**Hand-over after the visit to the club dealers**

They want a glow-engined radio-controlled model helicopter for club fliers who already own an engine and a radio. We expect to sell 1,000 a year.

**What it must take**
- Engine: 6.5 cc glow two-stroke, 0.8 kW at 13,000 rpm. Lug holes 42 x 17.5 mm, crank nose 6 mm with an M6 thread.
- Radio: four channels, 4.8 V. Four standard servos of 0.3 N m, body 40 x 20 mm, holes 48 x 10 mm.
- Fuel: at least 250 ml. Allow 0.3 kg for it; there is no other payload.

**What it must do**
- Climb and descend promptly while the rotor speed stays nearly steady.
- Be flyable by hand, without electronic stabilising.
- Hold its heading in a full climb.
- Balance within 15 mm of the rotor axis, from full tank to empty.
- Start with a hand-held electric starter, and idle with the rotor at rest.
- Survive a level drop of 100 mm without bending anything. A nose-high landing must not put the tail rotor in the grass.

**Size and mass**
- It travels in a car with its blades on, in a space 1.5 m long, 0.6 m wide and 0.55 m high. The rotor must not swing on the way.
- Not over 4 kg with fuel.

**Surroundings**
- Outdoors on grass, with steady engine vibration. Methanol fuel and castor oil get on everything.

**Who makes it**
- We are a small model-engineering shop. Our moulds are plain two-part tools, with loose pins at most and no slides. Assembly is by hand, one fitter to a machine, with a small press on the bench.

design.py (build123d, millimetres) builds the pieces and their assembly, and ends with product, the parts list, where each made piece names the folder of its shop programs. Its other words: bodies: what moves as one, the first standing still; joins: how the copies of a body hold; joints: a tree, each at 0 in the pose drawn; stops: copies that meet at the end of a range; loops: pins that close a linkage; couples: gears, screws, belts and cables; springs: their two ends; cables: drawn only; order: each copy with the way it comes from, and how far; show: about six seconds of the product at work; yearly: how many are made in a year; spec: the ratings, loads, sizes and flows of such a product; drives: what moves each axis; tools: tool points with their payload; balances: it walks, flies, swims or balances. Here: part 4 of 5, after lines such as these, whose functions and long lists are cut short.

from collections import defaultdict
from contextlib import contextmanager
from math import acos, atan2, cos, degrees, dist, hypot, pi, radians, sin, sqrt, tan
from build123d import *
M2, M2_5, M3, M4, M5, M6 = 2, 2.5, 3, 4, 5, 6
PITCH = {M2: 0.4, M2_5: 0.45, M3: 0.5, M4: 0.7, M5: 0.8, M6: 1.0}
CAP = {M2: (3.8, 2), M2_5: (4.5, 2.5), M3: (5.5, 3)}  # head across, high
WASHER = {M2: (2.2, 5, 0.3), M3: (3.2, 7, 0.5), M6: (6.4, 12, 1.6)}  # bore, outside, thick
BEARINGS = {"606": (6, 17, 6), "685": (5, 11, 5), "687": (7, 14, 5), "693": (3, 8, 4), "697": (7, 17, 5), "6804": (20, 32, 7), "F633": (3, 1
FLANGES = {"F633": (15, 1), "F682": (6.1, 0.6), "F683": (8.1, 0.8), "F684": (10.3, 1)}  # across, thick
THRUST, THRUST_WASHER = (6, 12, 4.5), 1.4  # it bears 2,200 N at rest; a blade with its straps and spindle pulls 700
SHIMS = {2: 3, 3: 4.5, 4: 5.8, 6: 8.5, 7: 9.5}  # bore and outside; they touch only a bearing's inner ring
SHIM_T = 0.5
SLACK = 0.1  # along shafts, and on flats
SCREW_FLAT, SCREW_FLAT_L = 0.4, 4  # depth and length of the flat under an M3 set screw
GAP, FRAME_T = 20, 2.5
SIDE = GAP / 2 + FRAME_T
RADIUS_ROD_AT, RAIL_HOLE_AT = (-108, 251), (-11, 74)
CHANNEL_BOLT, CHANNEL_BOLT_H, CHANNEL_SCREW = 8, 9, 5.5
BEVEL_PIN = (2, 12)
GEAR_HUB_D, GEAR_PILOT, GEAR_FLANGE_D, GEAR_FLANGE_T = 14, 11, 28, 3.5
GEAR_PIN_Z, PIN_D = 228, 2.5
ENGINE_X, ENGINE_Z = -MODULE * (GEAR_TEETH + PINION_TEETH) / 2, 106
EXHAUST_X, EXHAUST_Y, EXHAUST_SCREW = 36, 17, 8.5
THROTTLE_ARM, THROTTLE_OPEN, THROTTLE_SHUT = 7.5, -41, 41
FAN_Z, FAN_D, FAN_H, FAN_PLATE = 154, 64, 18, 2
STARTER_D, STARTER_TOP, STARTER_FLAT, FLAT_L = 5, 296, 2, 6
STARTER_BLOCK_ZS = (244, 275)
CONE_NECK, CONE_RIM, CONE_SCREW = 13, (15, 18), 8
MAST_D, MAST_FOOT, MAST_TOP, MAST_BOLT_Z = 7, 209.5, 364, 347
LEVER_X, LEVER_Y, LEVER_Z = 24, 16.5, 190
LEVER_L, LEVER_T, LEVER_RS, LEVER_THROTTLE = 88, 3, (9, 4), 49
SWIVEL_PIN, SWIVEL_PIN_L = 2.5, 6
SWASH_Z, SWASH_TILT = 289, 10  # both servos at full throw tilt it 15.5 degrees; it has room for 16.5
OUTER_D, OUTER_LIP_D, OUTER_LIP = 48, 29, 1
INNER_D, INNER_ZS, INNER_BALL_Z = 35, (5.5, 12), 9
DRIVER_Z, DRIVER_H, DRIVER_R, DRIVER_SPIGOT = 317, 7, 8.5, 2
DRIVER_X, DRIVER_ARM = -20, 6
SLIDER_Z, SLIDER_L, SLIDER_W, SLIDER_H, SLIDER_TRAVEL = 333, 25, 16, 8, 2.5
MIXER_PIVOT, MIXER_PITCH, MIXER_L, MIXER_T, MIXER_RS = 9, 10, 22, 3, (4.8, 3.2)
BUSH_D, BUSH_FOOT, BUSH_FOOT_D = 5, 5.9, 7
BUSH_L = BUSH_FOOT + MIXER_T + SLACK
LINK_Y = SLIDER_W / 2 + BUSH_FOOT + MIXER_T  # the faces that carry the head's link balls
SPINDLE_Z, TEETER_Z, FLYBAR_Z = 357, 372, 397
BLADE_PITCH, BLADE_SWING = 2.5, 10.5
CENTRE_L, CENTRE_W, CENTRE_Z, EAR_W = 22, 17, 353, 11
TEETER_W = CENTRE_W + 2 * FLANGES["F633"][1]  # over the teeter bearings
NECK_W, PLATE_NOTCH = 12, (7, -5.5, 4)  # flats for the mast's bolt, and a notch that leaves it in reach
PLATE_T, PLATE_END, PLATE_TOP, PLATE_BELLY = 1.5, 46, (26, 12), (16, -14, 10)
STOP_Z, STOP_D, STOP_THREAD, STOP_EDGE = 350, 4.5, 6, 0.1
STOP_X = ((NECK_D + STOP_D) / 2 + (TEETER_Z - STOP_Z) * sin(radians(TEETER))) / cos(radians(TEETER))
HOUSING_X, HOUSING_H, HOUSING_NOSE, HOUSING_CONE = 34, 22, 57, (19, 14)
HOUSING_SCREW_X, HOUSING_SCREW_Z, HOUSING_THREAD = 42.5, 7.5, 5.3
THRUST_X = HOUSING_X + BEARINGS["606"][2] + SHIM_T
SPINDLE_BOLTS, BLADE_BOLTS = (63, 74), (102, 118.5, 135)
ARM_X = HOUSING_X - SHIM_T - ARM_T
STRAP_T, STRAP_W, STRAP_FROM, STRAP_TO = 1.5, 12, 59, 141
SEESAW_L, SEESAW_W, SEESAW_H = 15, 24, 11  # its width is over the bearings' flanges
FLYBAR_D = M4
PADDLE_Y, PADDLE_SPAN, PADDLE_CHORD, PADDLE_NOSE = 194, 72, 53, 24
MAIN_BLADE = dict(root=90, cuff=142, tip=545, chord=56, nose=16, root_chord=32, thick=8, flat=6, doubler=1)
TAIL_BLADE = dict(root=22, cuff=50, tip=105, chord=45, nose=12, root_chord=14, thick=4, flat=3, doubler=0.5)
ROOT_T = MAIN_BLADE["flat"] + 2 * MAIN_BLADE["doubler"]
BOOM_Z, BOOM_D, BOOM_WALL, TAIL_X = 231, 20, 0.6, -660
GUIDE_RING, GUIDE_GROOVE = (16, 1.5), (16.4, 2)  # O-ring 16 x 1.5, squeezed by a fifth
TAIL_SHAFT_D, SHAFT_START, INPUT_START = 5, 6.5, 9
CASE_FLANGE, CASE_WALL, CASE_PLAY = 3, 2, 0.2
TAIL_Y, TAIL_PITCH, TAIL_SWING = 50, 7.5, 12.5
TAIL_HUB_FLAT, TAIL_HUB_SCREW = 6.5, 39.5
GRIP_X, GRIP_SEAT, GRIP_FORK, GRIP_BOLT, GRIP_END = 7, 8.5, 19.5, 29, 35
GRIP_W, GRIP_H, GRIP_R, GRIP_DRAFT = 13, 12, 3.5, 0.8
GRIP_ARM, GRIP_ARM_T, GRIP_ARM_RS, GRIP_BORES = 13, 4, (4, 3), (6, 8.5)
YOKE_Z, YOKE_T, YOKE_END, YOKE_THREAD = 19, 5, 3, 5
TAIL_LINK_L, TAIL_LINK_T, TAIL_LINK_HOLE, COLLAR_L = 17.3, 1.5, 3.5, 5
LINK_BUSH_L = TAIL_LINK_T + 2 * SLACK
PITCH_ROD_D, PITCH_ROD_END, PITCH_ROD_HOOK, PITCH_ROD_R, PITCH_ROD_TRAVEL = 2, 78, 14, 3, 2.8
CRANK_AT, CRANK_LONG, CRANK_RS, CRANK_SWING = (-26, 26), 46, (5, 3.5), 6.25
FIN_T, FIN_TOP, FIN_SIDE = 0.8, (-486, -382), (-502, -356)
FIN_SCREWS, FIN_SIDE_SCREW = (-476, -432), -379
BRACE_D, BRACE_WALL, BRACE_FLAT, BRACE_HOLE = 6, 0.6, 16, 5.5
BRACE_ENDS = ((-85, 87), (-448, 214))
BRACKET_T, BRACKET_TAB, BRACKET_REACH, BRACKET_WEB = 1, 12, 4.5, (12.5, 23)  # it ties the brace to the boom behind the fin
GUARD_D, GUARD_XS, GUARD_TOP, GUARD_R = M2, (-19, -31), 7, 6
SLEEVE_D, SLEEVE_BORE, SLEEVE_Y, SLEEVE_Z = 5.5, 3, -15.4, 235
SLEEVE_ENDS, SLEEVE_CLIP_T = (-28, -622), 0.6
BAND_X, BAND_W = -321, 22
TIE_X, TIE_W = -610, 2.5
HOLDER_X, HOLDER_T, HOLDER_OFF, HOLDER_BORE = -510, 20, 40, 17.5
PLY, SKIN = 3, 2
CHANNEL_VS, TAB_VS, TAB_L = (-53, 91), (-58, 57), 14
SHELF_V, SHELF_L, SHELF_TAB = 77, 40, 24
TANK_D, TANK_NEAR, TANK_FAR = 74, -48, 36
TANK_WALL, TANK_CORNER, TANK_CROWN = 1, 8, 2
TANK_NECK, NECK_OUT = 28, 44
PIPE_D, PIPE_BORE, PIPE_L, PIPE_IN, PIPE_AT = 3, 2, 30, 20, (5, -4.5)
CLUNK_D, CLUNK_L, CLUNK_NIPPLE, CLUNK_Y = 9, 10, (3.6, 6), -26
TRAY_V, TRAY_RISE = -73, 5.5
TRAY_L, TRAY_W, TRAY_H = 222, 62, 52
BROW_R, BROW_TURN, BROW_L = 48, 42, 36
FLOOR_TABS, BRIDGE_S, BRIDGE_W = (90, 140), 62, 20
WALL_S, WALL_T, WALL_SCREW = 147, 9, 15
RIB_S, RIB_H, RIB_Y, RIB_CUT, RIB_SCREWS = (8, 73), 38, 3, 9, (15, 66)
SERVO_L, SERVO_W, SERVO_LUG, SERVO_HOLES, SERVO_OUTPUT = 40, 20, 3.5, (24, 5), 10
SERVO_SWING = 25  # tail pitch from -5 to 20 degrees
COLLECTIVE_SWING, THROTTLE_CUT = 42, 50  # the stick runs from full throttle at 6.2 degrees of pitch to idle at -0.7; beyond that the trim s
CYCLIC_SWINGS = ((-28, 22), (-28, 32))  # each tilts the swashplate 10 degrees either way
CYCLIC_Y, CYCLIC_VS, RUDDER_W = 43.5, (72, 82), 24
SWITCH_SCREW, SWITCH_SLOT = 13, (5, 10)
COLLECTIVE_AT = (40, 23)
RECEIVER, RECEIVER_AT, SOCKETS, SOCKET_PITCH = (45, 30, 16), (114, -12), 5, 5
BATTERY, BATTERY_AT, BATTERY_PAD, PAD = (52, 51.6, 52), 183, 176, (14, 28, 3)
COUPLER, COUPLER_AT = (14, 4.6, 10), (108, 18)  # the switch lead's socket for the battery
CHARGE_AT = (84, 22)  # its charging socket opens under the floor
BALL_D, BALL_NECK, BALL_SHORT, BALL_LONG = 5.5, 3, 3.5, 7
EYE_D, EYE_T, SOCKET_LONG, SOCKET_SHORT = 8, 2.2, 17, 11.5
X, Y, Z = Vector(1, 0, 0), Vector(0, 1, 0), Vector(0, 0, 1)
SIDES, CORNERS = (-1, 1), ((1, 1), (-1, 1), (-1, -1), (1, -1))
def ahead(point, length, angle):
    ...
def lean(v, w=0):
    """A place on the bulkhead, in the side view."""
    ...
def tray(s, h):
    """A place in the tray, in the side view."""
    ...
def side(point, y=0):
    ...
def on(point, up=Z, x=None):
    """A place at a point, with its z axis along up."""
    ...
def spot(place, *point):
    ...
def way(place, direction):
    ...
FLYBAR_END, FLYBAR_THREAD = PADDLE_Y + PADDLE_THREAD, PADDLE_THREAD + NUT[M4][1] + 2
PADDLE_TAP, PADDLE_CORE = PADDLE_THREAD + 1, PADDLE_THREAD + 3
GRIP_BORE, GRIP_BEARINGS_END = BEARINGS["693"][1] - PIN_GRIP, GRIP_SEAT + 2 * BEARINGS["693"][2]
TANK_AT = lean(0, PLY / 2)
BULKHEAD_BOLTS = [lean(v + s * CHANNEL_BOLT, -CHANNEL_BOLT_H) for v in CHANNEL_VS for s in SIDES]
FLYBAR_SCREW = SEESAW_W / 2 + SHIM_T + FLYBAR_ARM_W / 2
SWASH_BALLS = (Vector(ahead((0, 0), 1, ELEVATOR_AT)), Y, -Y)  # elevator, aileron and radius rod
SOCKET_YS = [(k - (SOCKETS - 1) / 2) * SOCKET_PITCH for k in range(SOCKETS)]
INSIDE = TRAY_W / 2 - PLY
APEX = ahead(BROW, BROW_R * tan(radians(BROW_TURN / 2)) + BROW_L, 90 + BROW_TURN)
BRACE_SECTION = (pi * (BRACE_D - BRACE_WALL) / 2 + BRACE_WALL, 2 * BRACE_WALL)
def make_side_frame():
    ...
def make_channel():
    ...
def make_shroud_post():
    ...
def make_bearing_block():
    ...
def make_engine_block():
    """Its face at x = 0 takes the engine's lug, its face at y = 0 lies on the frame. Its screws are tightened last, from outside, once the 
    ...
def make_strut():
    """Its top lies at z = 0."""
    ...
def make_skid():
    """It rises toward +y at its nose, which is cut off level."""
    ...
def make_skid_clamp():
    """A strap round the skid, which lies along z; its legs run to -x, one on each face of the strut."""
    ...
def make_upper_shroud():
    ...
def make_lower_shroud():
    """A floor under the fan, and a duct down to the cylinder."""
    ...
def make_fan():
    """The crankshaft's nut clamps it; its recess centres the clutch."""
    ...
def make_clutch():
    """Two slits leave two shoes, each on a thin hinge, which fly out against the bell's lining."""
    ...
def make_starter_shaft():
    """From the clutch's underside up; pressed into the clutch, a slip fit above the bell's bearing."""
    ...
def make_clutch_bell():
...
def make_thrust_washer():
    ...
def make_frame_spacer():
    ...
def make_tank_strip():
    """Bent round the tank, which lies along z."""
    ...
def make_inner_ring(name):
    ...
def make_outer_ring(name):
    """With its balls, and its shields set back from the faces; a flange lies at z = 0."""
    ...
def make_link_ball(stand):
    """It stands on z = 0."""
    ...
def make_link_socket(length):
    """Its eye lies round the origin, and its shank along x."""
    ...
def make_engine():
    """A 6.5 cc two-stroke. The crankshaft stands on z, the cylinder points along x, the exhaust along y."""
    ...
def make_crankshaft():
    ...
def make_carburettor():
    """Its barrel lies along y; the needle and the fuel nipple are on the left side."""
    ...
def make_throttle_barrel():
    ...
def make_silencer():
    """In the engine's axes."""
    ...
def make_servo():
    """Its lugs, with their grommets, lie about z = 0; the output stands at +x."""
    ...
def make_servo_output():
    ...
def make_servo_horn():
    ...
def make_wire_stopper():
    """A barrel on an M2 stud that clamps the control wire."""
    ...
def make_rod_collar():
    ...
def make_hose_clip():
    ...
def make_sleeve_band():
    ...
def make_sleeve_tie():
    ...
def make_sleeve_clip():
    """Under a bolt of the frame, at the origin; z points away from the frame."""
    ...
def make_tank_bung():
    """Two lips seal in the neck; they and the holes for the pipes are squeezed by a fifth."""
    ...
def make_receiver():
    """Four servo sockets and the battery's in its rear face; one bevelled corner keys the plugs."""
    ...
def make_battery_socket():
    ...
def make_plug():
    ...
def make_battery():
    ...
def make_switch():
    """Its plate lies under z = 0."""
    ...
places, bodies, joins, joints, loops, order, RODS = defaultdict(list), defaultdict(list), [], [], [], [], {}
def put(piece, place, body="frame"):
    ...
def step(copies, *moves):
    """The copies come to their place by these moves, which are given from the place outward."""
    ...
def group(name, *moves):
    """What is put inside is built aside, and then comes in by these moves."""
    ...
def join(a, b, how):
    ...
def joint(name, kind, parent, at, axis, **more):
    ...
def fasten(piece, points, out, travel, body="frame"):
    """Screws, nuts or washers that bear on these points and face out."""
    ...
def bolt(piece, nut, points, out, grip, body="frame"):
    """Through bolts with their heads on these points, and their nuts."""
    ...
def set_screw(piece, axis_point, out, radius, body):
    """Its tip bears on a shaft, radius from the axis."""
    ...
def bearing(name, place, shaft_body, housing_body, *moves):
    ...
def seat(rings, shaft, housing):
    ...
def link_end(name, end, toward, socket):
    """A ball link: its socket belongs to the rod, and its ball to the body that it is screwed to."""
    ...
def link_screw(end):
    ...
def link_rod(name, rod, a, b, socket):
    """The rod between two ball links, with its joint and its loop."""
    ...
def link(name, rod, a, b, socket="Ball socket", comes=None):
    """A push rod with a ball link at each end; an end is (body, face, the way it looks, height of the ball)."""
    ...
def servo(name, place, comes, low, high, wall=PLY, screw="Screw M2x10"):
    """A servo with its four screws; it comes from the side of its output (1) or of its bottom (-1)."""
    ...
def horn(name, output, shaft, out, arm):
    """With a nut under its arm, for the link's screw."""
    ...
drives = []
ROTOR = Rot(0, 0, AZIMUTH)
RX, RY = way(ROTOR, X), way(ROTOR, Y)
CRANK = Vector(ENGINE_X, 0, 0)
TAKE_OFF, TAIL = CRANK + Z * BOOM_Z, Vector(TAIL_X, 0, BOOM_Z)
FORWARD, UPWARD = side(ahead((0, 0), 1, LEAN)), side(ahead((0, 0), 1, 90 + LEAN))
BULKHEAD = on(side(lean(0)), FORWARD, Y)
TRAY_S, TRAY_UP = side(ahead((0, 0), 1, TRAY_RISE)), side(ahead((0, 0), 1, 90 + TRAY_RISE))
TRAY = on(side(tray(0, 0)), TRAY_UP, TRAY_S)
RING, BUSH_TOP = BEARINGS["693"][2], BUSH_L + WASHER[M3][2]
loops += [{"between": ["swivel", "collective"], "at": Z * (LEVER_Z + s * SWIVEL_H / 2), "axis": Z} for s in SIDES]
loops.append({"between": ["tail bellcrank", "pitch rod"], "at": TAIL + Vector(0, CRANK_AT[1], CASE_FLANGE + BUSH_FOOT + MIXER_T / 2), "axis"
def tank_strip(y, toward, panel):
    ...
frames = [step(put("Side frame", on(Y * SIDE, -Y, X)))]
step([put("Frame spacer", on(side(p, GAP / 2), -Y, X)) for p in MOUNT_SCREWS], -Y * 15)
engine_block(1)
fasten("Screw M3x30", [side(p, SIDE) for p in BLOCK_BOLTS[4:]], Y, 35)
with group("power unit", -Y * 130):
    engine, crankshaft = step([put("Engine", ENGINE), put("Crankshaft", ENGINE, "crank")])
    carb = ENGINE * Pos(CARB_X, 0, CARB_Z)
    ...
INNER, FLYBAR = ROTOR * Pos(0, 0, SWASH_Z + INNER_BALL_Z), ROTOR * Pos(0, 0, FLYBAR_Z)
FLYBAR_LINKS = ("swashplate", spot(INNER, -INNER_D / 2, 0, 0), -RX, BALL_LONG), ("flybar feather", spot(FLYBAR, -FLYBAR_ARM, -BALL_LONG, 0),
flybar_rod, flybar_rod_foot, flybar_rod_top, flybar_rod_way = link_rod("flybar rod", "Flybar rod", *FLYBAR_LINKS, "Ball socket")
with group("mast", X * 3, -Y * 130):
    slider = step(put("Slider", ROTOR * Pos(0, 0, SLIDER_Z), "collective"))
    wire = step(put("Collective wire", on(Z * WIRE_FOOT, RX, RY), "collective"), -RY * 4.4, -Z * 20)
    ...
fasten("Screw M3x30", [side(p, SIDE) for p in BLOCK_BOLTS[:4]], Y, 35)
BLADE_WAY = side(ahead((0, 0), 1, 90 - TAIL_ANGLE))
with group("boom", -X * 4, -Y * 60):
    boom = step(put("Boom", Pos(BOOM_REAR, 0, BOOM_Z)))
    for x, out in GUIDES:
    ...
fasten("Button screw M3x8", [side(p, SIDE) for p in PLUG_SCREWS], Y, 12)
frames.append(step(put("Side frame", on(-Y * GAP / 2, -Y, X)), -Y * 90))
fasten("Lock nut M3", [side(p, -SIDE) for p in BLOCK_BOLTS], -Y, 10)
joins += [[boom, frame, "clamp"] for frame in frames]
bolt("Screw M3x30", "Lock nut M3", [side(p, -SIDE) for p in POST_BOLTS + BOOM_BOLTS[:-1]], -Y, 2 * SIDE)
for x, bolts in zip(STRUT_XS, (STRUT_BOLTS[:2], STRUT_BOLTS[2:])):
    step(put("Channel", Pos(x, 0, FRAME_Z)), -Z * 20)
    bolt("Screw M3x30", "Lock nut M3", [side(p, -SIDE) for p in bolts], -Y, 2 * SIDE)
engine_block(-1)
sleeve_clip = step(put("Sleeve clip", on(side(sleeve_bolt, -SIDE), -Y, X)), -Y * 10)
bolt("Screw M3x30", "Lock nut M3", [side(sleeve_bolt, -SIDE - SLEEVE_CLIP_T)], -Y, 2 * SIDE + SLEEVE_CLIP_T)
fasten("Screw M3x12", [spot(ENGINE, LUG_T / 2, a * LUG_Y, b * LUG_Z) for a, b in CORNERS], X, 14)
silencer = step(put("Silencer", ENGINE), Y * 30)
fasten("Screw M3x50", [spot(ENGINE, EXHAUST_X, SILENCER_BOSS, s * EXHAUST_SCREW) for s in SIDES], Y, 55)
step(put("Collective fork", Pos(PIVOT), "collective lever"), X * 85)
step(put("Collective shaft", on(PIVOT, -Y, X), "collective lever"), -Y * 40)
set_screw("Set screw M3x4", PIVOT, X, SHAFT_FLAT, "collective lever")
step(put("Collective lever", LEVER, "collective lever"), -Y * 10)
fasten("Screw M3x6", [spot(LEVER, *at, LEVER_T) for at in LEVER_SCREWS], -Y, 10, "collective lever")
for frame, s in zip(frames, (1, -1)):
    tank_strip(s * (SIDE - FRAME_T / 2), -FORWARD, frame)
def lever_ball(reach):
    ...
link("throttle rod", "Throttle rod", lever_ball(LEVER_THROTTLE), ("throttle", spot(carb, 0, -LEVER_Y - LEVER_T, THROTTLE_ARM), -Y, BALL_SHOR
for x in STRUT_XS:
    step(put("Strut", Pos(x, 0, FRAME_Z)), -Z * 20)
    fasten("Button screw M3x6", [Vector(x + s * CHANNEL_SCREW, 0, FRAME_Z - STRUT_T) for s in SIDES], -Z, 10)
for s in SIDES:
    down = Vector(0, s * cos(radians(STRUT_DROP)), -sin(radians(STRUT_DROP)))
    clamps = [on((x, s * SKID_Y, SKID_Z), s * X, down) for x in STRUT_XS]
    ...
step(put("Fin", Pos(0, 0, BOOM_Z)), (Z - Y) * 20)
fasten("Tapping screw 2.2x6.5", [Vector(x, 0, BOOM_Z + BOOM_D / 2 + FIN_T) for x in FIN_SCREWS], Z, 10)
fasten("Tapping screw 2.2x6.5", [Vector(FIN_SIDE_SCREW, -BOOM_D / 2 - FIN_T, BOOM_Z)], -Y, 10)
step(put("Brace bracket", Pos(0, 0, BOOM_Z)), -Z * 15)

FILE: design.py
fasten("Tapping screw 2.2x6.5", [Vector(x, 0, BOOM_Z - BOOM_D / 2 - BRACKET_T) for x in FIN_SCREWS], -Z, 10)
brace_feet = side(BRACE_ENDS[0], -GAP / 2), side(BRACE_ENDS[1], BRACKET_T - BOOM_D / 2)
brace = (brace_feet[1] - brace_feet[0]).normalized()
step(put("Boom brace", on(brace_feet[0] - brace * BRACE_HOLE, Y - brace * brace.Y, brace)), Y * 3, (brace - Z * 0.5) * 30)
for foot, wall in zip(brace_feet, (FRAME_T, FIN_T + BRACKET_T)):
    bolt("Screw M3x8", "Lock nut M3", [foot - Y * wall], -Y, wall + BRACE_SECTION[1])
with group("tail guard", -Z * 20):
    wires = [step(put(piece, on(TAIL + Vector(x, 0, GUARD_TOP), -Y, X)), *moves) for piece, x, moves in zip(("Tail guard", "Guard stay"), GUARD_XS, ((), (-X * 10,)))]
    join(*wires, "solder")
    step([put("Nut M2", on(TAIL + Vector(x, 0, -CASE_FLANGE), -Z)) for x in GUARD_XS], Z * 14)
fasten("Nut M2", [TAIL + Vector(x, 0, CASE_FLANGE) for x in GUARD_XS], Z, 8)
sleeve = step(put("Control sleeve", on((SLEEVE_ENDS[1], SLEEVE_Y, SLEEVE_Z), X)), X * 560)
tape, tie = (put(piece, on((x, 0, BOOM_Z), X, Vector(0, SLEEVE_Y, SLEEVE_Z - BOOM_Z))) for piece, x in (("Sleeve band", BAND_X), ("Sleeve tie", TIE_X)))
order += [{"put": [tape], "in_place": "wound"}, {"put": [tie], "in_place": "tied"}]
joins += [[sleeve_clip, sleeve, "clamp"], *[[strap, piece, how] for strap, how in ((tape, "glue"), (tie, "clamp")) for piece in (boom, sleeve)]]

# 4. Tail rotor and its pitch control
TAIL_ROTOR = on(TAIL - Y * TAIL_Y, Y, BLADE_WAY)
step(put("Tail hub", on(TAIL, -Y, BLADE_WAY), "tail rotor"), -Y * 30)
set_screw("Set screw M3x4", TAIL - Y * TAIL_HUB_SCREW, BLADE_WAY, TAIL_SHAFT_D / 2 - SCREW_FLAT, "tail rotor")
pitch_rod = step(put("Pitch rod", on(TAIL - Y * PITCH_ROD_END, X, Y), "pitch rod"), Y * 100)
YOKE, YOKE_FACE = TAIL_ROTOR * Pos(0, 0, -YOKE_Z), YOKE_T / 2 + FLANGES["F682"][1]


def rod_collar(out):
    """With its shim, on one side of the yoke."""
    face = YOKE.position + out * YOKE_FACE
    pieces = [put("Shim 2", on(face, out), "pitch rod"), put("Rod collar", on(face + out * SHIM_T, out, BLADE_WAY), "pitch rod")]
    for copy in pieces[::round(-out.Y)]:
        step(copy, -Y * 25)
    set_screw("Set screw M2x3", face + out * (SHIM_T + COLLAR_L / 2), BLADE_WAY, PITCH_ROD_D / 2, "pitch rod")


rod_collar(Y)
with group("yoke", -Y * 25):
    yoke = step(put("Tail yoke", YOKE, "yoke"))
    for out in (Y, -Y):
        seat(bearing("F682", on(YOKE.position + out * YOKE_FACE, -out), "pitch rod", "yoke", out * 6), pitch_rod, yoke)
rod_collar(-Y)


def blade_with_doublers(name, piece, plate, sizes, place, body, *moves, strip=None):
    with group(name, *moves):
        wood = step(put(piece, place, body))
        if strip:
            join(step(put(strip, place, body), way(place, Y) * 10), wood, "glue")
        for z, out in ((sizes["flat"] / 2, Z), (-sizes["flat"] / 2 - sizes["doubler"], -Z)):
            join(step(put(plate, place * Pos(0, 0, z), body), way(place, out) * 10), wood, "glue")


for k in (1, 2):
    arm, body, rod = TAIL_ROTOR * Rot(0, 0, 180 * (k - 1)), f"tail pitch {k}", f"tail link {k}"
    grip, out = arm * Rot(-TAIL_PITCH, 0, 0), way(arm, X)
    joint(body, "hinge", "tail rotor", spot(arm, GRIP_SEAT, 0, 0), -out, range=[-TAIL_SWING, TAIL_SWING])
    fasten("Grip spacer", [spot(arm, TAIL_HUB_FLAT, 0, 0)], out, 8, "tail rotor")
    with group(f"tail grip {k}", out * 15):
        holder = step(put("Tail grip", grip, body))
        for n in (0, 1):
            seat(bearing("693", on(spot(arm, GRIP_SEAT + RING * n, 0, 0), out), "tail rotor", body, out * 30), None, holder)
    fasten("Shim 3", [spot(arm, GRIP_BEARINGS_END, 0, 0)], out, 25, "tail rotor")
    fasten("Screw M3x14", [spot(arm, GRIP_BEARINGS_END + SHIM_T, 0, 0)], out, 35, "tail rotor")
    ends = spot(grip, GRIP_X + GRIP_ARM_T, GRIP_ARM, 0), spot(arm, GRIP_X + GRIP_ARM_T, GRIP_ARM, -YOKE_Z)
    step(put("Tail link", on(ends[0] + out * SLACK, out, ends[1] - ends[0]), rod), out * 10)
    for end, carrier in zip(ends, (body, "yoke")):
        for piece, level in (("Link bush", 0), ("Washer M2", LINK_BUSH_L), ("Screw M2x6", LINK_BUSH_L + WASHER[M2][2])):
            fasten(piece, [end + out * level], out, 8, carrier)
    joint(rod, "hinge", "yoke", ends[1], out)
    loops.append({"between": [rod, body], "at": ends[0], "axis": out})
    blade_with_doublers(f"tail blade {k}", "Tail blade", "Tail doubler", TAIL_BLADE, grip, body, out * 20)
    cheek = GRIP_H / 2 - (GRIP_BOLT - GRIP_X - CAP[M3][0] / 2) * tan(radians(GRIP_DRAFT))
    bolt("Screw M3x16", "Lock nut M3", [spot(grip, GRIP_BOLT, 0, -cheek)], way(grip, -Z), 2 * cheek, body)

BELLCRANK = Pos(TAIL + Vector(*CRANK_AT, CASE_FLANGE))
step(put("Pivot bush", BELLCRANK), Z * 15)
step(put("Tail bellcrank", BELLCRANK * Pos(0, 0, BUSH_FOOT), "tail bellcrank"), Z * 12)
fasten("Washer M3", [spot(BELLCRANK, 0, 0, BUSH_L)], Z, 8)
bolt("Screw M3x20", "Lock nut M3", [spot(BELLCRANK, 0, 0, BUSH_TOP)], Z, BUSH_TOP + 2 * CASE_FLANGE)
tail_stopper = spot(BELLCRANK, 0, -CRANK_LONG, BUSH_FOOT + MIXER_T)
step(put("Wire stopper", Pos(tail_stopper), "tail bellcrank"), Z * 8)
fasten("Nut M2", [tail_stopper - Z * MIXER_T], -Z, 4, "tail bellcrank")

# 5. Rotor head
HEAD = ROTOR * Pos(0, 0, TEETER_Z)
with group("head centre", Z * 30):
    centre = step(put("Head centre", HEAD, "mast"))
    seat(bearing("F633", on(spot(HEAD, 0, TEETER_W / 2, 0), -RY), "teeter", "mast", RY * 8), None, centre)
    step(put("Teeter tube", on(spot(HEAD, 0, TEETER_W / 2 - BEARINGS["F633"][2], 0), -RY), "teeter"), -RY * 20)
    seat(bearing("F633", on(spot(HEAD, 0, -TEETER_W / 2, 0), RY), "teeter", "mast", -RY * 8), None, centre)
    for out in (RX, -RX):
        seat(bearing("F683", on(Z * FLYBAR_Z + out * (CENTRE_L / 2 - BEARINGS["F683"][2]), out), "flybar tilt", "mast", -out * 4, Z * 12), None, centre)
bolt("Screw M3x20", "Lock nut M3", [Z * MAST_BOLT_Z - RY * NECK_W / 2], -RY, NECK_W, "mast")

with group("seesaw", Z * 20):
    seesaw = step(put("Seesaw", ROTOR * Pos(0, 0, FLYBAR_Z), "flybar tilt"))
    for out in (RY, -RY):
        seat(bearing("F684", on(Z * FLYBAR_Z + out * SEESAW_W / 2, -out), "flybar feather", "flybar tilt", out * 10), None, seesaw)
for out in (RX, -RX):
    step(put("Shim 3", on(Z * FLYBAR_Z + out * SEESAW_L / 2, out), "flybar tilt"), Z * 12)
    fasten("Shim 3", [Z * FLYBAR_Z + out * CENTRE_L / 2], out, 8, "flybar tilt")
    fasten("Button screw M3x8", [Z * FLYBAR_Z + out * (CENTRE_L / 2 + SHIM_T)], out, 12, "flybar tilt")
step(put("Flybar", on(spot(FLYBAR, 0, -FLYBAR_END, 0), RY, Z), "flybar feather"), -RY * (FLYBAR_END + 20))
for k in (0, 1):
    place = FLYBAR * Rot(0, 0, 180 * k)
    out = way(place, -Y)
    fasten("Shim 4", [FLYBAR.position + out * SEESAW_W / 2], out, FLYBAR_END, "flybar feather")
    step(put("Flybar arm", place, "flybar feather"), out * FLYBAR_END)
    set_screw("Set screw M3x3", FLYBAR.position + out * FLYBAR_SCREW, Z, FLYBAR_D / 2 - SCREW_FLAT, "flybar feather")
    step(put("Thin nut M4", on(FLYBAR.position + out * PADDLE_Y, -out), "flybar feather"), out * 25)
    step(put("Paddle", place * Rot(0, 0, 180) * Pos(0, PADDLE_Y, 0), "flybar feather"), out * 25)

step(flybar_rod, flybar_rod_way * 100)
step(link_end("flybar rod", FLYBAR_LINKS[1], flybar_rod_foot, "Ball socket"), flybar_rod_way * 25)
link_screw(FLYBAR_LINKS[1])
link("driver link", "Driver stud", ("mast", spot(ROTOR, DRIVER_X, -INNER_D / 2, DRIVER_Z + DRIVER_H / 2), -RY, BALL_SHORT), ("swashplate", spot(INNER, 0, -INNER_D / 2, 0), -RY, BALL_SHORT), "Short socket")
set_screw("Set screw M3x4", CRANK + Z * (STARTER_BLOCK_ZS[1] + CONE_SCREW), Y, STARTER_FLAT, "crank")

HUB = ROTOR * Pos(0, 0, SPINDLE_Z)
HALVES = [HUB * Rot(0, 0, 180 * k) for k in (0, 1)]
for out in (RY, -RY):
    fasten("Shim 3", [Z * TEETER_Z + out * TEETER_W / 2], out, 8, "teeter")
step(put("Hub plate", on(spot(HUB, 0, GAP / 2, 0), RY, -RX), "teeter"), RY * 15)
spacers = step([put("Hub spacer", on(spot(half, STOP_X, 0, STOP_Z - SPINDLE_Z) - RY * GAP / 2, RY), "teeter") for half in HALVES], -RY * 25)
blade_rings = []
for k, half in enumerate(HALVES, 1):
    out = way(half, X)
    with group(f"housing {k}", -RY * 25):
        housing = step(put("Spindle housing", on(half.position, out, Z), "teeter"))
        thrust = on(spot(half, THRUST_X, 0, 0), out)
        step([put("Thrust ring", thrust, f"pitch {k}"), put("Thrust washer", thrust * Pos(0, 0, THRUST[2] - THRUST_WASHER), "teeter")], -out * 14)
        fasten("Shim 6", [thrust.position], -out, 10, f"pitch {k}")
        blade_rings.append(bearing("606", on(spot(half, HOUSING_X, 0, 0), out), f"pitch {k}", "teeter", -out * 8))
        seat(blade_rings[-1], None, housing)
        join(step(put("Needle bearing", on(spot(half, HOUSING_NOSE, 0, 0), -out), "teeter"), out * 10), housing, "press")
step(put("Hub plate", on(spot(HUB, 0, -GAP / 2, 0), -RY, RX), "teeter"), -RY * 15)
for out in (RY, -RY):
    face = out * (GAP / 2 + PLATE_T)
    fasten("Screw M3x6", [spot(half, HOUSING_SCREW_X, 0, s * HOUSING_SCREW_Z) + face for half in HALVES for s in SIDES], out, 10, "teeter")
    fasten("Button screw M3x6", [spot(half, STOP_X, 0, STOP_Z - SPINDLE_Z) + face for half in HALVES], out, 10, "teeter")
    fasten("Washer M3", [Z * TEETER_Z + face], out, 8, "teeter")
cheek = GAP / 2 + PLATE_T + WASHER[M3][2]
bolt("Screw M3x30", "Lock nut M3", [Z * TEETER_Z - RY * cheek], -RY, 2 * cheek, "teeter")

for k, half in enumerate(HALVES, 1):
    out, near, pitched, body, mixer = way(half, X), way(half, -Y), half * Rot(-BLADE_PITCH, 0, 0), f"pitch {k}", f"mixing lever {k}"
    spindle, up = on(half.position, out, way(pitched, Z)), way(pitched, Z)
    joint(body, "hinge", "teeter", spot(half, HOUSING_X, 0, 0), -out, range=[-BLADE_SWING, BLADE_SWING])
    step(put("Shim 6", on(spot(half, HOUSING_X, 0, 0), -out), body), -out * 3, -Z * 25)
    step(put("Pitch arm", spindle, body), way(pitched, -Y) * 30)
    step(put("Lock nut M5", on(spot(half, ARM_X, 0, 0), -out, Z), body), -Z * 25)  # held in its spanner, it draws the spindle in
    seat(blade_rings[k - 1], step(put("Spindle", spindle, body), out * 40), None)
    pivot = spot(half, -MIXER_PIVOT, -SLIDER_W / 2, SLIDER_Z - SPINDLE_Z)
    lever = on(pivot + near * BUSH_FOOT, near, out)
    fasten("Pivot bush", [pivot], near, 12, "collective")
    step(put("Mixing lever", lever, mixer), near * 10)
    fasten("Washer M3", [pivot + near * BUSH_L], near, 8, "collective")
    fasten("Screw M3x16", [pivot + near * BUSH_TOP], near, 20, "collective")
    joint(mixer, "hinge", "collective", lever.position, near)
    link(f"pitch link {k}", "Pitch stud", (body, spot(pitched, MIXER_PITCH - MIXER_PIVOT, -LINK_Y, 0), way(pitched, -Y), BALL_SHORT), (mixer, spot(lever, MIXER_PITCH, 0, MIXER_T), near, BALL_SHORT), "Short socket")
    link(f"seesaw link {k}", "Seesaw rod", ("flybar tilt", spot(half, MIXER_L - MIXER_PIVOT, -LINK_Y, FLYBAR_Z - SPINDLE_Z), near, BALL_SHORT), (mixer, spot(lever, MIXER_L, 0, MIXER_T), near, BALL_SHORT))
    step(put("Blade strap", pitched * Pos(0, 0, -ROOT_T / 2 - STRAP_T), body), -up * 10)
    blade_with_doublers(f"main blade {k}", "Main blade", "Main doubler", MAIN_BLADE, pitched, body, up * 20, strip="Trailing strip")
    step(put("Blade strap", pitched * Pos(0, 0, ROOT_T / 2), body), up * 10)
    bolt("Button screw M3x16", "Lock nut M3", [spot(pitched, x, 0, ROOT_T / 2 + STRAP_T) for x in SPINDLE_BOLTS + BLADE_BOLTS], up, ROOT_T + 2 * STRAP_T, body)


# 6. Bulkhead, tank and radio tray, built aside and slid on from the front
TANK = on(side(TANK_AT), Y, UPWARD)
CLUNK_DROP = (TANK_D - CLUNK_D) / 2 - TANK_WALL
CLUNK = side(TANK_AT, CLUNK_Y) - Z * CLUNK_DROP
with group("tray", FORWARD * 60):
    bulkhead = step(put("Bulkhead", BULKHEAD))
    step([put("Channel", on(side(lean(v)), -FORWARD, UPWARD)) for v in CHANNEL_VS], -FORWARD * 20)
    fasten("Button screw M3x6", [side(lean(v + s * CHANNEL_SCREW, PLY)) for v in CHANNEL_VS for s in SIDES], FORWARD, 10)
    with group("radio box", FORWARD * 20):
        floor = step(put("Tray floor", TRAY))
        pads = step([put("Foam pad", TRAY * Pos(s, y, SKIN)) for s, y in (*[(RECEIVER_AT[0] + k * PAD[0], RECEIVER_AT[1]) for k in SIDES], (BATTERY_PAD, 0))], TRAY_UP * 20)
        SOCKET_AT = TRAY * Pos(*COUPLER_AT, SKIN) * Rot(0, 0, 180)
        coupler = step(put("Battery socket", SOCKET_AT), TRAY_UP * 20)
        charger = step(put("Battery socket", on(spot(TRAY, CHARGE_AT[0] - COUPLER[2] / 2, CHARGE_AT[1], COUPLER[0] / 2), TRAY_S, TRAY_UP)), TRAY_UP * 20)
        lip = step(put("Nose lip", on(side(tray(*APEX)), side(ahead((0, 0), 1, TRAY_RISE + BROW_TURN - 90)), side(ahead((0, 0), 1, TRAY_RISE + BROW_TURN + 180)))), -Y * 70)
        sides = []
        for y, out in ((TRAY_W / 2, Y), (-INSIDE, -Y)):
            with group(f"tray side {len(sides) + 1}", out * 20):
                sides.append(step(put("Tray side", on(Y * y, -Y, X))))
                join(step(put("Foam pad", on(spot(TRAY, BATTERY_AT, 0, SKIN + PAD[2] + BATTERY[2] / 2) + out * INSIDE, -out, TRAY_UP)), -out * 10), sides[-1], "glue")
                tank_strip(y - PLY / 2, FORWARD, sides[-1])
        with group("switch", TRAY_UP * 20):
            BRIDGE = TRAY * Pos(BRIDGE_S, 0, TRAY_H - PLY)
            bridge = step(put("Tray bridge", BRIDGE))
            step(put("Switch", BRIDGE), -TRAY_UP * 12)
            fasten("Screw M2x6", [spot(BRIDGE, 0, s * SWITCH_SCREW, PLY) for s in SIDES], TRAY_UP, 8)
        shelf = step(put("Servo shelf", on(side(lean(SHELF_V)), UPWARD, FORWARD)), UPWARD * 15)
        with group("servo rib", TRAY_UP * (PAD[2] + 0.5), TRAY_S * 70, TRAY_UP * 55):
            step(put("Servo rib", on(side(tray(0, 0), RIB_Y + WALL_T / 2), -Y, TRAY_S)))
            lugs = on(side(tray(*COLLECTIVE_AT), RIB_Y - (WALL_T + SERVO_LUG) / 2), -Y, -TRAY_S)
            collective_servo = servo("collective servo", lugs, 1, -COLLECTIVE_SWING, THROTTLE_CUT, WALL_T, "Screw M2x16")
            ends = lever_ball(LEVER_L), horn("collective servo", *collective_servo, -TRAY_UP)
            collective_rod, start, end, collective_way = link_rod("collective rod", "Collective rod", *ends, "Ball socket")
            step(link_end("collective rod", ends[1], start, "Ball socket"), -Y * 10)
            link_screw(ends[1])
        fasten("Tapping screw 2.2x9.5", [spot(TRAY, s, RIB_Y, 0) for s in RIB_SCREWS], -TRAY_UP, 12)
        RADIO = TRAY * Pos(*RECEIVER_AT, SKIN + PAD[2])
        receiver = step(put("Receiver", RADIO), TRAY_UP * 50)
        for plug in step([put("Plug", RADIO * Pos(-RECEIVER[0] / 2, y, RECEIVER[2] / 2)) for y in SOCKET_YS], -TRAY_S * 8, TRAY_UP * 45):
            join(plug, receiver, "press")
    joins += [[panel, wood, "glue"] for wood in sides for panel in (bulkhead, floor, lip, bridge, shelf)]
    joins += [[a, b, "glue"] for a, b in ((charger, floor), (shelf, bulkhead), *[(pad, floor) for pad in pads])]
    joins += [[a, b, "glue"] for a, b in ((receiver, pads[0]), (receiver, pads[1]), (coupler, floor))]  # by double-sided tape, which peels off
    with group("tank", -FORWARD * 50):
        tank = step(put("Tank", TANK))
        join(step(put("Clunk", on(CLUNK, Y)), Z * CLUNK_DROP, Y * 80), tank, "rests")  # it hangs on its hose, and goes in with the bung
        with group("bung", Y * (PIPE_IN + 1), (Y - UPWARD) * 26, Y * 20):
            bung = step(put("Tank bung", TANK * Pos(0, 0, NECK_OUT)))
            feed = step(put("Tank pipe", TANK * Pos(-PIPE_AT[0], PIPE_AT[1], NECK_OUT - PIPE_IN)), -Y * 15)
            vent = step(put("Vent pipe", on(spot(TANK, *PIPE_AT, NECK_OUT + PIPE_L - PIPE_IN), UPWARD.cross(Y), -Y)), -Y * 25)
        joins += [[bung, piece, "press"] for piece in (tank, feed, vent)]
bolt("Screw M3x30", "Lock nut M3", [side(p, -SIDE) for p in BULKHEAD_BOLTS], -Y, 2 * SIDE)

# 7. Battery, servos and push rods
battery = step(put("Battery", TRAY * Pos(BATTERY_AT, 0, SKIN + PAD[2])), -TRAY_S * 15, TRAY_UP * (RECEIVER[2] + 1), -TRAY_S * 45, TRAY_UP * 40)
join(battery, pads[2], "glue")  # by double-sided tape, and wedged between the side pads
step(put("Tray wall", on(side(tray(WALL_S, 0)), TRAY_S, Y)), TRAY_UP * 55)
fasten("Tapping screw 2.2x9.5", [spot(TRAY, WALL_S + WALL_T / 2, s * WALL_SCREW, 0) for s in SIDES], -TRAY_UP, 12)
join(step(put("Plug", SOCKET_AT * Pos(-COUPLER[0] / 2, 0, COUPLER[2] / 2)), TRAY_S * 8, TRAY_UP * 50), coupler, "press")
step(collective_rod, -collective_way * 25, -Y * 0.1, -collective_way * 35, -Y * 20)
step(link_end("collective rod", ends[0], end, "Ball socket"), -collective_way * 10, -Y * 15)
link_screw(ends[0])
SWASH = Z * SWASH_Z
link("radius rod", "Radius rod", ("frame", side(RADIUS_ROD_AT, -SIDE), -Y, BALL_LONG), ("swash ring", SWASH - Y * OUTER_D / 2, -Y, BALL_LONG))
fasten("Nut M2", [side(RADIUS_ROD_AT, -GAP / 2)], Y, 5)
for name, rod, s, v, out, swing in zip(("elevator", "aileron"), ("Elevator rod", "Aileron rod"), SIDES, CYCLIC_VS, SWASH_BALLS, CYCLIC_SWINGS):
    drive = servo(f"{name} servo", on(side(lean(v, PLY + SERVO_LUG / 2), s * CYCLIC_Y), -FORWARD, UPWARD), -1, *swing)
    link(f"{name} rod", rod, horn(f"{name} servo", *drive, s * Y), ("swash ring", SWASH + out * OUTER_D / 2, out, BALL_LONG), comes=s * Y * 30)
drive = servo("rudder servo", on(side(lean(SHELF_V + PLY + SERVO_LUG / 2, RUDDER_W)), UPWARD, -Y), 1, -SERVO_SWING, SERVO_SWING)
rudder_stopper = horn("rudder servo", *drive, -Y)[1]
step(put("Wire stopper", on(rudder_stopper, UPWARD, FORWARD), "rudder servo"), UPWARD * 8)
step(put("Blade holder", on((HOLDER_X - HOLDER_T, 0, BOOM_Z), X, Y), "holder"), -X * 40, Z * 40)

# The engine gives 0.59 N m at 13,000 rpm and 0.65 at most; it turns the mast through the clutch and the main gear
drives.append({"joint": "mast", "by": [engine, crankshaft], "rated": 4.5, "peak": 5, "speed": 9970})


def make_throttle_rod():
    return make_rod(RODS["Throttle rod"])


def make_collective_rod():
    return make_rod(RODS["Collective rod"])


def make_seesaw_rod():
    return make_rod(RODS["Seesaw rod"])


def make_flybar_rod():
    return make_rod(RODS["Flybar rod"])


def make_radius_rod():
    return make_rod(RODS["Radius rod"])


def make_elevator_rod():
    return make_rod(RODS["Elevator rod"])


def make_aileron_rod():
    return make_rod(RODS["Aileron rod"])


def copies(piece, shape):
    return [place * shape for place in places[piece]]


if __name__ == "__main__":
    assembly = Compound(children=[
        *copies("Side frame", make_side_frame()),  # Side frame
        *copies("Engine block", make_engine_block()),  # Engine block
        *copies("Frame spacer", make_frame_spacer()),  # Frame spacer
        *copies("Channel", make_channel()),  # Channel
        *copies("Engine", make_engine()),  # Engine
        *copies("Crankshaft", make_crankshaft()),  # Crankshaft
        *copies("Carburettor", make_carburettor()),  # Carburettor
        *copies("Throttle barrel", make_throttle_barrel()),  # Throttle barrel
        *copies("Lower shroud", make_lower_shroud()),  # Lower shroud
        *copies("Shroud post", make_shroud_post()),  # Shroud post
        *copies("Fan", make_fan()),  # Fan
        *copies("Upper shroud", make_upper_shroud()),  # Upper shroud
        *copies("Clutch", make_clutch()),  # Clutch
        *copies("Starter shaft", make_starter_shaft()),  # Starter shaft
        *copies("Clutch bell", make_clutch_bell()),  # Clutch bell
        *copies("Clutch lining", make_clutch_lining()),  # Clutch lining
        *copies("Pinion", make_pinion()),  # Pinion
        *copies("Small bevel", make_small_bevel()),  # Small bevel
        *copies("Bearing block", make_bearing_block()),  # Bearing block
        *copies("Slider", make_slider()),  # Slider
        *copies("Collective wire", make_collective_wire()),  # Collective wire
        *copies("Mast", make_mast()),  # Mast
        *copies("Swash driver", make_swash_driver()),  # Swash driver
        *copies("Swash spring", make_swash_spring()),  # Swash spring
        *copies("Swash outer ring", make_swash_outer_ring()),  # Swash outer ring
        *copies("Swash inner ring", make_swash_inner_ring()),  # Swash inner ring
        *copies("Pivot ball", make_pivot_ball()),  # Pivot ball
        *copies("Gear hub", make_gear_hub()),  # Gear hub
        *copies("Main gear", make_main_gear()),  # Main gear
        *copies("Swivel", make_swivel()),  # Swivel
        *copies("Swivel pin", make_swivel_pin()),  # Swivel pin
        *copies("Boom", make_boom()),  # Boom
        *copies("Wire guide", make_wire_guide()),  # Wire guide
        *copies("Guide ring", make_guide_ring()),  # Guide ring
        *copies("Take-off plug", make_take_off_plug()),  # Take-off plug
        *copies("Take-off shaft", make_take_off_shaft()),  # Take-off shaft
        *copies("Take-off bevel", make_take_off_bevel()),  # Take-off bevel
        *copies("Large bevel", make_large_bevel()),  # Large bevel
        *copies("Drive wire", make_drive_wire()),  # Drive wire
        *copies("Hose clip", make_hose_clip()),  # Hose clip
        *copies("Lower tail case", make_lower_tail_case()),  # Lower tail case
        *copies("Tail shaft", make_tail_shaft()),  # Tail shaft
        *copies("Tail input shaft", make_tail_input_shaft()),  # Tail input shaft
        *copies("Upper tail case", make_upper_tail_case()),  # Upper tail case
        *copies("Collective fork", make_collective_fork()),  # Collective fork
        *copies("Sleeve clip", make_sleeve_clip()),  # Sleeve clip
        *copies("Silencer", make_silencer()),  # Silencer
        *copies("Collective shaft", make_collective_shaft()),  # Collective shaft
        *copies("Collective lever", make_collective_lever()),  # Collective lever
        *copies("Throttle rod", make_throttle_rod()),  # Throttle rod
        *copies("Strut", make_strut()),  # Strut
        *copies("Skid clamp", make_skid_clamp()),  # Skid clamp
        *copies("Skid", make_skid()),  # Skid
        *copies("Fin", make_fin()),  # Fin
        *copies("Brace bracket", make_brace_bracket()),  # Brace bracket
        *copies("Boom brace", make_boom_brace()),  # Boom brace
        *copies("Tail guard", make_tail_guard()),  # Tail guard
        *copies("Guard stay", make_guard_stay()),  # Guard stay
        *copies("Control sleeve", make_control_sleeve()),  # Control sleeve
        *copies("Sleeve band", make_sleeve_band()),  # Sleeve band
        *copies("Sleeve tie", make_sleeve_tie()),  # Sleeve tie
        *copies("Tail hub", make_tail_hub()),  # Tail hub
        *copies("Pitch rod", make_pitch_rod()),  # Pitch rod
        *copies("Rod collar", make_rod_collar()),  # Rod collar
        *copies("Tail yoke", make_tail_yoke()),  # Tail yoke
        *copies("Grip spacer", make_grip_spacer()),  # Grip spacer
        *copies("Tail grip", make_tail_grip()),  # Tail grip
        *copies("Tail link", make_tail_link()),  # Tail link
        *copies("Link bush", make_link_bush()),  # Link bush
        *copies("Tail blade", make_tail_blade()),  # Tail blade
        *copies("Tail doubler", make_tail_doubler()),  # Tail doubler
        *copies("Pivot bush", make_pivot_bush()),  # Pivot bush
        *copies("Tail bellcrank", make_tail_bellcrank()),  # Tail bellcrank
        *copies("Wire stopper", make_wire_stopper()),  # Wire stopper
        *copies("Head centre", make_head_centre()),  # Head centre
        *copies("Teeter tube", make_teeter_tube()),  # Teeter tube
        *copies("Seesaw", make_seesaw()),  # Seesaw
        *copies("Flybar", make_flybar()),  # Flybar
        *copies("Flybar arm", make_flybar_arm()),  # Flybar arm
        *copies("Paddle", make_paddle()),  # Paddle
        *copies("Flybar rod", make_flybar_rod()),  # Flybar rod
        *copies("Starter cone", make_starter_cone()),  # Starter cone
        *copies("Hub plate", make_hub_plate()),  # Hub plate
        *copies("Hub spacer", make_hub_spacer()),  # Hub spacer
        *copies("Spindle housing", make_spindle_housing()),  # Spindle housing
        *copies("Needle bearing", make_needle_bearing()),  # Needle bearing
        *copies("Thrust ring", make_thrust_ring()),  # Thrust ring
        *copies("Thrust washer", make_thrust_washer()),  # Thrust washer
        *copies("Pitch arm", make_pitch_arm()),  # Pitch arm
        *copies("Spindle", make_spindle()),  # Spindle
        *copies("Mixing lever", make_mixing_lever()),  # Mixing lever
        *copies("Seesaw rod", make_seesaw_rod()),  # Seesaw rod
        *copies("Blade strap", make_blade_strap()),  # Blade strap
        *copies("Main blade", make_main_blade()),  # Main blade
        *copies("Trailing strip", make_trailing_strip()),  # Trailing strip
        *copies("Main doubler", make_main_doubler()),  # Main doubler
        *copies("Bulkhead", make_bulkhead()),  # Bulkhead
        *copies("Tray floor", make_tray_floor()),  # Tray floor
        *copies("Servo rib", make_servo_rib()),  # Servo rib
        *copies("Servo", make_servo()),  # Servo
        *copies("Servo output", make_servo_output()),  # Servo output
        *copies("Servo horn", make_servo_horn()),  # Servo horn
        *copies("Collective rod", make_collective_rod()),  # Collective rod
        *copies("Foam pad", make_foam_pad()),  # Foam pad
        *copies("Receiver", make_receiver()),  # Receiver
        *copies("Plug", make_plug()),  # Plug
        *copies("Battery socket", make_battery_socket()),  # Battery socket
        *copies("Nose lip", make_nose_lip()),  # Nose lip
        *copies("Tray side", make_tray_side()),  # Tray side
        *copies("Tray bridge", make_tray_bridge()),  # Tray bridge
        *copies("Switch", make_switch()),  # Switch
        *copies("Servo shelf", make_servo_shelf()),  # Servo shelf
        *copies("Tank", make_tank()),  # Tank
        *copies("Tank strip", make_tank_strip()),  # Tank strip
        *copies("Clunk", make_clunk()),  # Clunk
        *copies("Tank bung", make_tank_bung()),  # Tank bung
        *copies("Tank pipe", make_tank_pipe()),  # Tank pipe
        *copies("Vent pipe", make_vent_pipe()),  # Vent pipe
        *copies("Battery", make_battery()),  # Battery
        *copies("Tray wall", make_tray_wall()),  # Tray wall
        *copies("Radius rod", make_radius_rod()),  # Radius rod
        *copies("Elevator rod", make_elevator_rod()),  # Elevator rod
        *copies("Aileron rod", make_aileron_rod()),  # Aileron rod
        *copies("Blade holder", make_blade_holder()),  # Blade holder
        *copies("Ball socket", make_link_socket(SOCKET_LONG)),  # Ball socket
        *copies("Bearing 606 inner", make_inner_ring("606")),  # Bearing 606 inner
        *copies("Bearing 606 outer", make_outer_ring("606")),  # Bearing 606 outer
        *copies("Bearing 6804 inner", make_inner_ring("6804")),  # Bearing 6804 inner
        *copies("Bearing 6804 outer", make_outer_ring("6804")),  # Bearing 6804 outer
        *copies("Bearing 685 inner", make_inner_ring("685")),  # Bearing 685 inner
        *copies("Bearing 685 outer", make_outer_ring("685")),  # Bearing 685 outer
        *copies("Bearing 687 inner", make_inner_ring("687")),  # Bearing 687 inner
        *copies("Bearing 687 outer", make_outer_ring("687")),  # Bearing 687 outer
        *copies("Bearing 693 inner", make_inner_ring("693")),  # Bearing 693 inner
        *copies("Bearing 693 outer", make_outer_ring("693")),  # Bearing 693 outer
        *copies("Bearing 697 inner", make_inner_ring("697")),  # Bearing 697 inner
        *copies("Bearing 697 outer", make_outer_ring("697")),  # Bearing 697 outer
        *copies("Bearing F633 inner", make_inner_ring("F633")),  # Bearing F633 inner
        *copies("Bearing F633 outer", make_outer_ring("F633")),  # Bearing F633 outer
        *copies("Bearing F682 inner", make_inner_ring("F682")),  # Bearing F682 inner
        *copies("Bearing F682 outer", make_outer_ring("F682")),  # Bearing F682 outer
        *copies("Bearing F683 inner", make_inner_ring("F683")),  # Bearing F683 inner
        *copies("Bearing F683 outer", make_outer_ring("F683")),  # Bearing F683 outer
        *copies("Bearing F684 inner", make_inner_ring("F684")),  # Bearing F684 inner
        *copies("Bearing F684 outer", make_outer_ring("F684")),  # Bearing F684 outer
        *copies("Bevel pin", make_dowel(*BEVEL_PIN)),  # Bevel pin
        *copies("Button screw M3x16", make_button_screw(16)),  # Button screw M3x16
        *copies("Button screw M3x6", make_button_screw(6)),  # Button screw M3x6
        *copies("Button screw M3x8", make_button_screw(8)),  # Button screw M3x8
        *copies("Driver stud", make_rod(RODS["Driver stud"])),  # Driver stud
        *copies("Gear pin", make_dowel(PIN_D, GEAR_HUB_D)),  # Gear pin
        *copies("Link ball", make_link_ball(BALL_SHORT)),  # Link ball
        *copies("Lock nut M3", make_nut(3, locking=True)),  # Lock nut M3
        *copies("Lock nut M5", make_nut(5, locking=True)),  # Lock nut M5
        *copies("Nut M2", make_nut(2)),  # Nut M2
        *copies("Nut M2.5", make_nut(2.5)),  # Nut M2.5
        *copies("Nut M6", make_nut(6)),  # Nut M6
        *copies("Pitch stud", make_rod(RODS["Pitch stud"])),  # Pitch stud
        *copies("Screw M2.5x10", make_cap_screw(2.5, 10)),  # Screw M2.5x10
        *copies("Screw M2x10", make_cap_screw(2, 10)),  # Screw M2x10
        *copies("Screw M2x12", make_cap_screw(2, 12)),  # Screw M2x12
        *copies("Screw M2x16", make_cap_screw(2, 16)),  # Screw M2x16
        *copies("Screw M2x6", make_cap_screw(2, 6)),  # Screw M2x6
        *copies("Screw M2x8", make_cap_screw(2, 8)),  # Screw M2x8
        *copies("Screw M3x10", make_cap_screw(3, 10)),  # Screw M3x10
        *copies("Screw M3x12", make_cap_screw(3, 12)),  # Screw M3x12
        *copies("Screw M3x14", make_cap_screw(3, 14)),  # Screw M3x14
        *copies("Screw M3x16", make_cap_screw(3, 16)),  # Screw M3x16
        *copies("Screw M3x20", make_cap_screw(3, 20)),  # Screw M3x20
        *copies("Screw M3x30", make_cap_screw(3, 30)),  # Screw M3x30
        *copies("Screw M3x50", make_cap_screw(3, 50)),  # Screw M3x50
        *copies("Screw M3x6", make_cap_screw(3, 6)),  # Screw M3x6
        *copies("Screw M3x8", make_cap_screw(3, 8)),  # Screw M3x8
        *copies("Set screw M2x3", make_set_screw(2, 3)),  # Set screw M2x3
        *copies("Set screw M3x3", make_set_screw(3, 3)),  # Set screw M3x3
        *copies("Set screw M3x4", make_set_screw(3, 4)),  # Set screw M3x4
        *copies("Shim 2", make_shim(2)),  # Shim 2
        *copies("Shim 3", make_shim(3)),  # Shim 3
        *copies("Shim 4", make_shim(4)),  # Shim 4
        *copies("Shim 6", make_shim(6)),  # Shim 6
        *copies("Shim 7", make_shim(7)),  # Shim 7
        *copies("Short socket", make_link_socket(SOCKET_SHORT)),  # Short socket
        *copies("Swivel dowel", make_dowel(SWIVEL_PIN, SWIVEL_PIN_L)),  # Swivel dowel
        *copies("Tall ball socket", make_link_socket(SOCKET_LONG)),  # Tall ball socket
        *copies("Tall link ball", make_link_ball(BALL_LONG)),  # Tall link ball
        *copies("Tapping screw 2.2x6.5", make_tapping_screw(6.5)),  # Tapping screw 2.2x6.5
        *copies("Tapping screw 2.2x9.5", make_tapping_screw(9.5)),  # Tapping screw 2.2x9.5
        *copies("Thin nut M4", make_nut(4)),  # Thin nut M4
        *copies("Washer M2", make_washer(2)),  # Washer M2
        *copies("Washer M3", make_washer(3)),  # Washer M3
        *copies("Washer M6", make_washer(6)),  # Washer M6
    ])


def made(material, finish, **more):
    return {"material": material, "finish": finish, **more}


def thread(d, start, end, male=False):
    return {"male": male, "d": d, "pitch": PITCH[d], "from": start, "to": end}


def lead(d, finish, *points):
    """A cable or hose on the frame, through (point, direction) pairs."""
    return {"d": d, "finish": finish, "through": [["frame", Vector(p), Vector(direction).normalized()] for p, direction in points]}


def in_tray(s, y, h, *direction):
    return spot(TRAY, s, y, h), way(TRAY, direction)


def from_receiver(k):
    """A servo lead, from its plug up and aft under the bridge."""
    y = RECEIVER_AT[1] + SOCKET_YS[k]
    return in_tray(PLUG_S, y, PLUG_H, -1, 0, 0), in_tray(PLUG_S - 8, y, PLUG_H + 8, 0, 0, 1), in_tray(PLUG_S - 8, y, 29, 0, 0, 1), in_tray(PLUG_S - 16, y, 37, -1, 0, 0), in_tray(55, y, 37, -1, 0, 0), in_tray(47, y, 45, 0, 0, 1)


PLUG_S, PLUG_H = RECEIVER_AT[0] - RECEIVER[0] / 2 - 7, SKIN + PAD[2] + RECEIVER[2] / 2
COUPLER_H = SKIN + COUPLER[2] / 2
ALUMINIUM, SHEET, STEEL, TOUGH, BRASS = "aluminium 6061-T6", "aluminium 5052-H32", "free-cutting steel 11SMnPb30", "alloy steel 42CrMo4", "brass C360"
LIGHT, PIANO_WIRE = "aluminium 7075-T6", "spring steel"
BRIGHT, DARK, BLACK, NYLON = "aluminium", "blackened steel", "#1d1e21 paint", "#232325 plastic"
STAINLESS, ACETAL = "stainless steel 304", "acetal (POM)"
MADE = {
    "Side frame": made(ALUMINIUM, BRIGHT), "Channel": made(ALUMINIUM, BRIGHT), "Shroud post": made(ALUMINIUM, BRIGHT), "Bearing block": made(ALUMINIUM, BRIGHT), "Engine block": made(ALUMINIUM, "#4a3a34 paint"),
    "Strut": made(LIGHT, BRIGHT), "Skid": made("aluminium 6061-T4", BRIGHT), "Skid clamp": made("steel DC01", DARK),
    "Upper shroud": made("PA6-GF30", NYLON), "Lower shroud": made("PA6-GF30", NYLON), "Fan": made(ALUMINIUM, BRIGHT), "Clutch": made(TOUGH, "steel"), "Starter shaft": made("hardened shaft steel", "steel"),
    "Clutch bell": made(ALUMINIUM, BRIGHT), "Clutch lining": made("phenolic laminate", "#6b4a2b plastic"), "Pinion": made(TOUGH, "steel"), "Starter cone": made(ALUMINIUM, BRIGHT), "Main gear": made(ACETAL, NYLON), "Gear hub": made(LIGHT, "#c08a38 paint"),
    "Small bevel": made(TOUGH, "steel"), "Large bevel": made(TOUGH, "steel"),
    "Mast": made("hardened shaft steel", "steel"), "Collective wire": made(PIANO_WIRE, "steel"), "Swivel pin": made(STEEL, "steel"), "Swivel": made(BRASS, "brass"), "Collective fork": made(ALUMINIUM, BRIGHT),
    "Collective shaft": made(STEEL, "steel"), "Collective lever": made(ALUMINIUM, BLACK), "Pivot ball": made(BRASS, "brass"), "Swash inner ring": made(ALUMINIUM, BRIGHT), "Swash outer ring": made(ALUMINIUM, BRIGHT),
    "Swash spring": made("spring steel", DARK), "Swash driver": made(ALUMINIUM, "#38332f paint"), "Slider": made(BRASS, "brass"), "Pivot bush": made(BRASS, "brass"), "Mixing lever": made(ALUMINIUM, "#38332f paint"),
    "Head centre": made(LIGHT, "#38332f paint"), "Teeter tube": made(BRASS, "brass"), "Hub plate": made("steel DC01", DARK), "Hub spacer": made(STEEL, DARK), "Spindle housing": made(ALUMINIUM, BRIGHT),
    "Spindle": made(TOUGH, "steel"), "Pitch arm": made("structural steel S355", DARK), "Blade strap": made("structural steel S355", DARK), "Main blade": made("beech", "white paint"), "Main doubler": made("plywood", BLACK),
    "Seesaw": made(ALUMINIUM, "#38332f paint"), "Flybar": made("steel C45", "steel", threads=[thread(4, (0, 0, z), (0, 0, z + s * FLYBAR_THREAD), True) for z, s in ((0, 1), (2 * FLYBAR_END, -1))]),
    "Flybar arm": made(ALUMINIUM, "#38332f paint"), "Paddle": made("PA6", NYLON, threads=[thread(4, (0, 0, 0), (0, PADDLE_TAP, 0))]),
    "Boom": made(ALUMINIUM, BRIGHT), "Boom brace": made("aluminium 6061-T4", BRIGHT), "Fin": made(SHEET, BLACK), "Tail guard": made(STAINLESS, "steel"), "Guard stay": made(STAINLESS, "steel"), "Control sleeve": made("PA6", "#1c78b4 plastic"),
    "Take-off plug": made(ALUMINIUM, BRIGHT), "Take-off shaft": made(LIGHT, BRIGHT), "Tail input shaft": made(LIGHT, BRIGHT), "Drive wire": made(PIANO_WIRE, "steel"), "Wire guide": made(ACETAL, "white plastic"),
    "Upper tail case": made("PA6-GF30", NYLON), "Lower tail case": made("PA6-GF30", NYLON), "Tail shaft": made("steel C45", "steel"), "Tail hub": made(LIGHT, BLACK), "Grip spacer": made(BRASS, "brass"), "Tail grip": made("PA6-GF30", NYLON),
    "Tail blade": made("pine", "white paint"), "Tail doubler": made("plywood", BLACK), "Tail yoke": made(ALUMINIUM, BLACK), "Tail link": made("steel DC01", DARK), "Link bush": made(BRASS, "brass"), "Pitch rod": made(PIANO_WIRE, "steel"),
    "Tail bellcrank": made(ALUMINIUM, BLACK), "Blade holder": made("foam", "#b8222c plastic"),
    **{name: made("plywood", BLACK) for name in ("Bulkhead", "Tray side", "Tray floor", "Nose lip", "Tray wall", "Tray bridge", "Servo rib", "Servo shelf")},
    "Foam pad": made("foam", "dark grey plastic"), "Tank": made("HDPE", "#b4b1aa plastic"), "Tank pipe": made("brass C260", "brass"), "Vent pipe": made("brass C260", "brass"), "Clunk": made(BRASS, "brass"),
    **{name: made(STAINLESS, "steel") for name in RODS if name.endswith("rod")},
    "Take-off bevel": made(ACETAL, NYLON), "Brace bracket": made(SHEET, BRIGHT),
}
ENGINE_NAME, CARB_NAME, SERVO_NAME = "two-stroke glow motor 6.5 cc, 0.8 kW at 13,000 rpm", "barrel carburettor for 6.5 cc", "standard servo 4.8 V 0.3 N m, 0.6 A at stall"
SOCKET = dict(finish=NYLON, material="PA6", grams=0.4)
UNLISTED = ("606", "687", "693", "697", *FLANGES)
BOUGHT = {
    **{name: {"bought": standard + " " + name.split()[-1]} for kind, standard in (("Screw", "ISO4762"), ("Button screw", "ISO7380"), ("Set screw", "ISO4026"), ("Tapping screw", "TAPPING"), ("Nut", "ISO4032"), ("Lock nut", "ISO10511"), ("Thin nut", "ISO4035"), ("Washer", "ISO7089"))
       for name in places if name.rpartition(" ")[0] == kind},
    **{f"Bearing {name} {ring}": {"bought": f"BEARING {name}"} for name in BEARINGS if name not in UNLISTED for ring in ("inner", "outer")},
    **{f"Bearing {name} {ring}": {"bought": "ball bearing %s ZZ, %g x %g x %g" % (name, *BEARINGS[name]), "finish": "steel", "material": "steel"} for name in UNLISTED for ring in ("inner", "outer")},
    **{f"Shim {d}": {"bought": f"shim washer {d} x {outside} x {SHIM_T}", "finish": "steel", "material": "steel"} for d, outside in SHIMS.items()},
    "Needle bearing": {"bought": "needle bearing HK0608, 6 x 10 x 8", "finish": "steel", "material": "steel", "grams": 2.1},
    **{name: {"bought": "thrust ball bearing F6-12M, %g x %g x %g" % THRUST, "finish": "steel", "material": "steel"} for name in ("Thrust ring", "Thrust washer")},
    "Bevel pin": {"bought": "ISO2338 %gx%g" % BEVEL_PIN},
    "Frame spacer": {"bought": "hexagon spacer M3 x 20, tapped through", "finish": "steel", "material": "brass", "threads": [thread(3, (0, 0, 0), (0, 0, GAP))]},
    "Trailing strip": {"bought": "balsa trailing-edge stock 8 x 35", "finish": "white paint", "material": "balsa", "grams": 11},
    "Tank strip": {"bought": "self-adhesive EPDM sponge strip 3 x 3", "finish": "black rubber", "material": "foam"},
    "Gear pin": {"bought": "hardened dowel pin ISO 8734, 2.5 x 14", "finish": "steel", "material": "steel"}, "Guide ring": {"bought": "ORING %gx%g" % GUIDE_RING}, "Swivel dowel": {"bought": "ISO2338 2.5x6"},
    **{name: {"bought": f"threaded stud M2x{RODS[name]}", "finish": "steel", "material": "steel", "threads": [thread(2, (0, 0, 0), (0, 0, RODS[name]), True)]} for name in ("Pitch stud", "Driver stud")},
    "Link ball": {"bought": "ball link M2", "finish": "steel", "material": "steel"}, "Tall link ball": {"bought": "ball link M2 with tall ball", "finish": "steel", "material": "steel"},
    "Ball socket": {"bought": "ball link M2", **SOCKET, "threads": [thread(2, (SOCKET_LONG, 0, 0), (5, 0, 0))]}, "Short socket": {"bought": "ball link M2", **SOCKET, "threads": [thread(2, (SOCKET_SHORT, 0, 0), (5, 0, 0))]},
    "Tall ball socket": {"bought": "ball link M2 with tall ball", **SOCKET, "threads": [thread(2, (SOCKET_LONG, 0, 0), (5, 0, 0))]},
    "Engine": {"bought": ENGINE_NAME, "finish": BRIGHT, "material": "aluminium", "grams": 235, "threads": [thread(3, (EXHAUST_X, EXHAUST_Y, s * EXHAUST_SCREW), (EXHAUST_X, EXHAUST_Y - 9, s * EXHAUST_SCREW)) for s in SIDES]},
    "Crankshaft": {"bought": ENGINE_NAME, "finish": "steel", "material": "steel", "grams": 65, "threads": [thread(6, (0, 0, FAN_Z - ENGINE_Z + 20), (0, 0, FAN_Z - ENGINE_Z + 6), True)]},
    "Carburettor": {"bought": CARB_NAME, "finish": BRIGHT, "material": "aluminium", "grams": 22},
    "Throttle barrel": {"bought": CARB_NAME, "finish": DARK, "material": "steel", "grams": 10, "threads": [thread(2, (0, -LEVER_Y - LEVER_T, THROTTLE_ARM), (0, -LEVER_Y, THROTTLE_ARM))]},
    "Silencer": {"bought": "silencer for 6.5 cc with pressure nipple", "finish": BRIGHT, "material": "aluminium", "grams": 90},
    "Servo": {"bought": SERVO_NAME, "finish": "#1b1d22 plastic", "material": "ABS", "grams": 44},
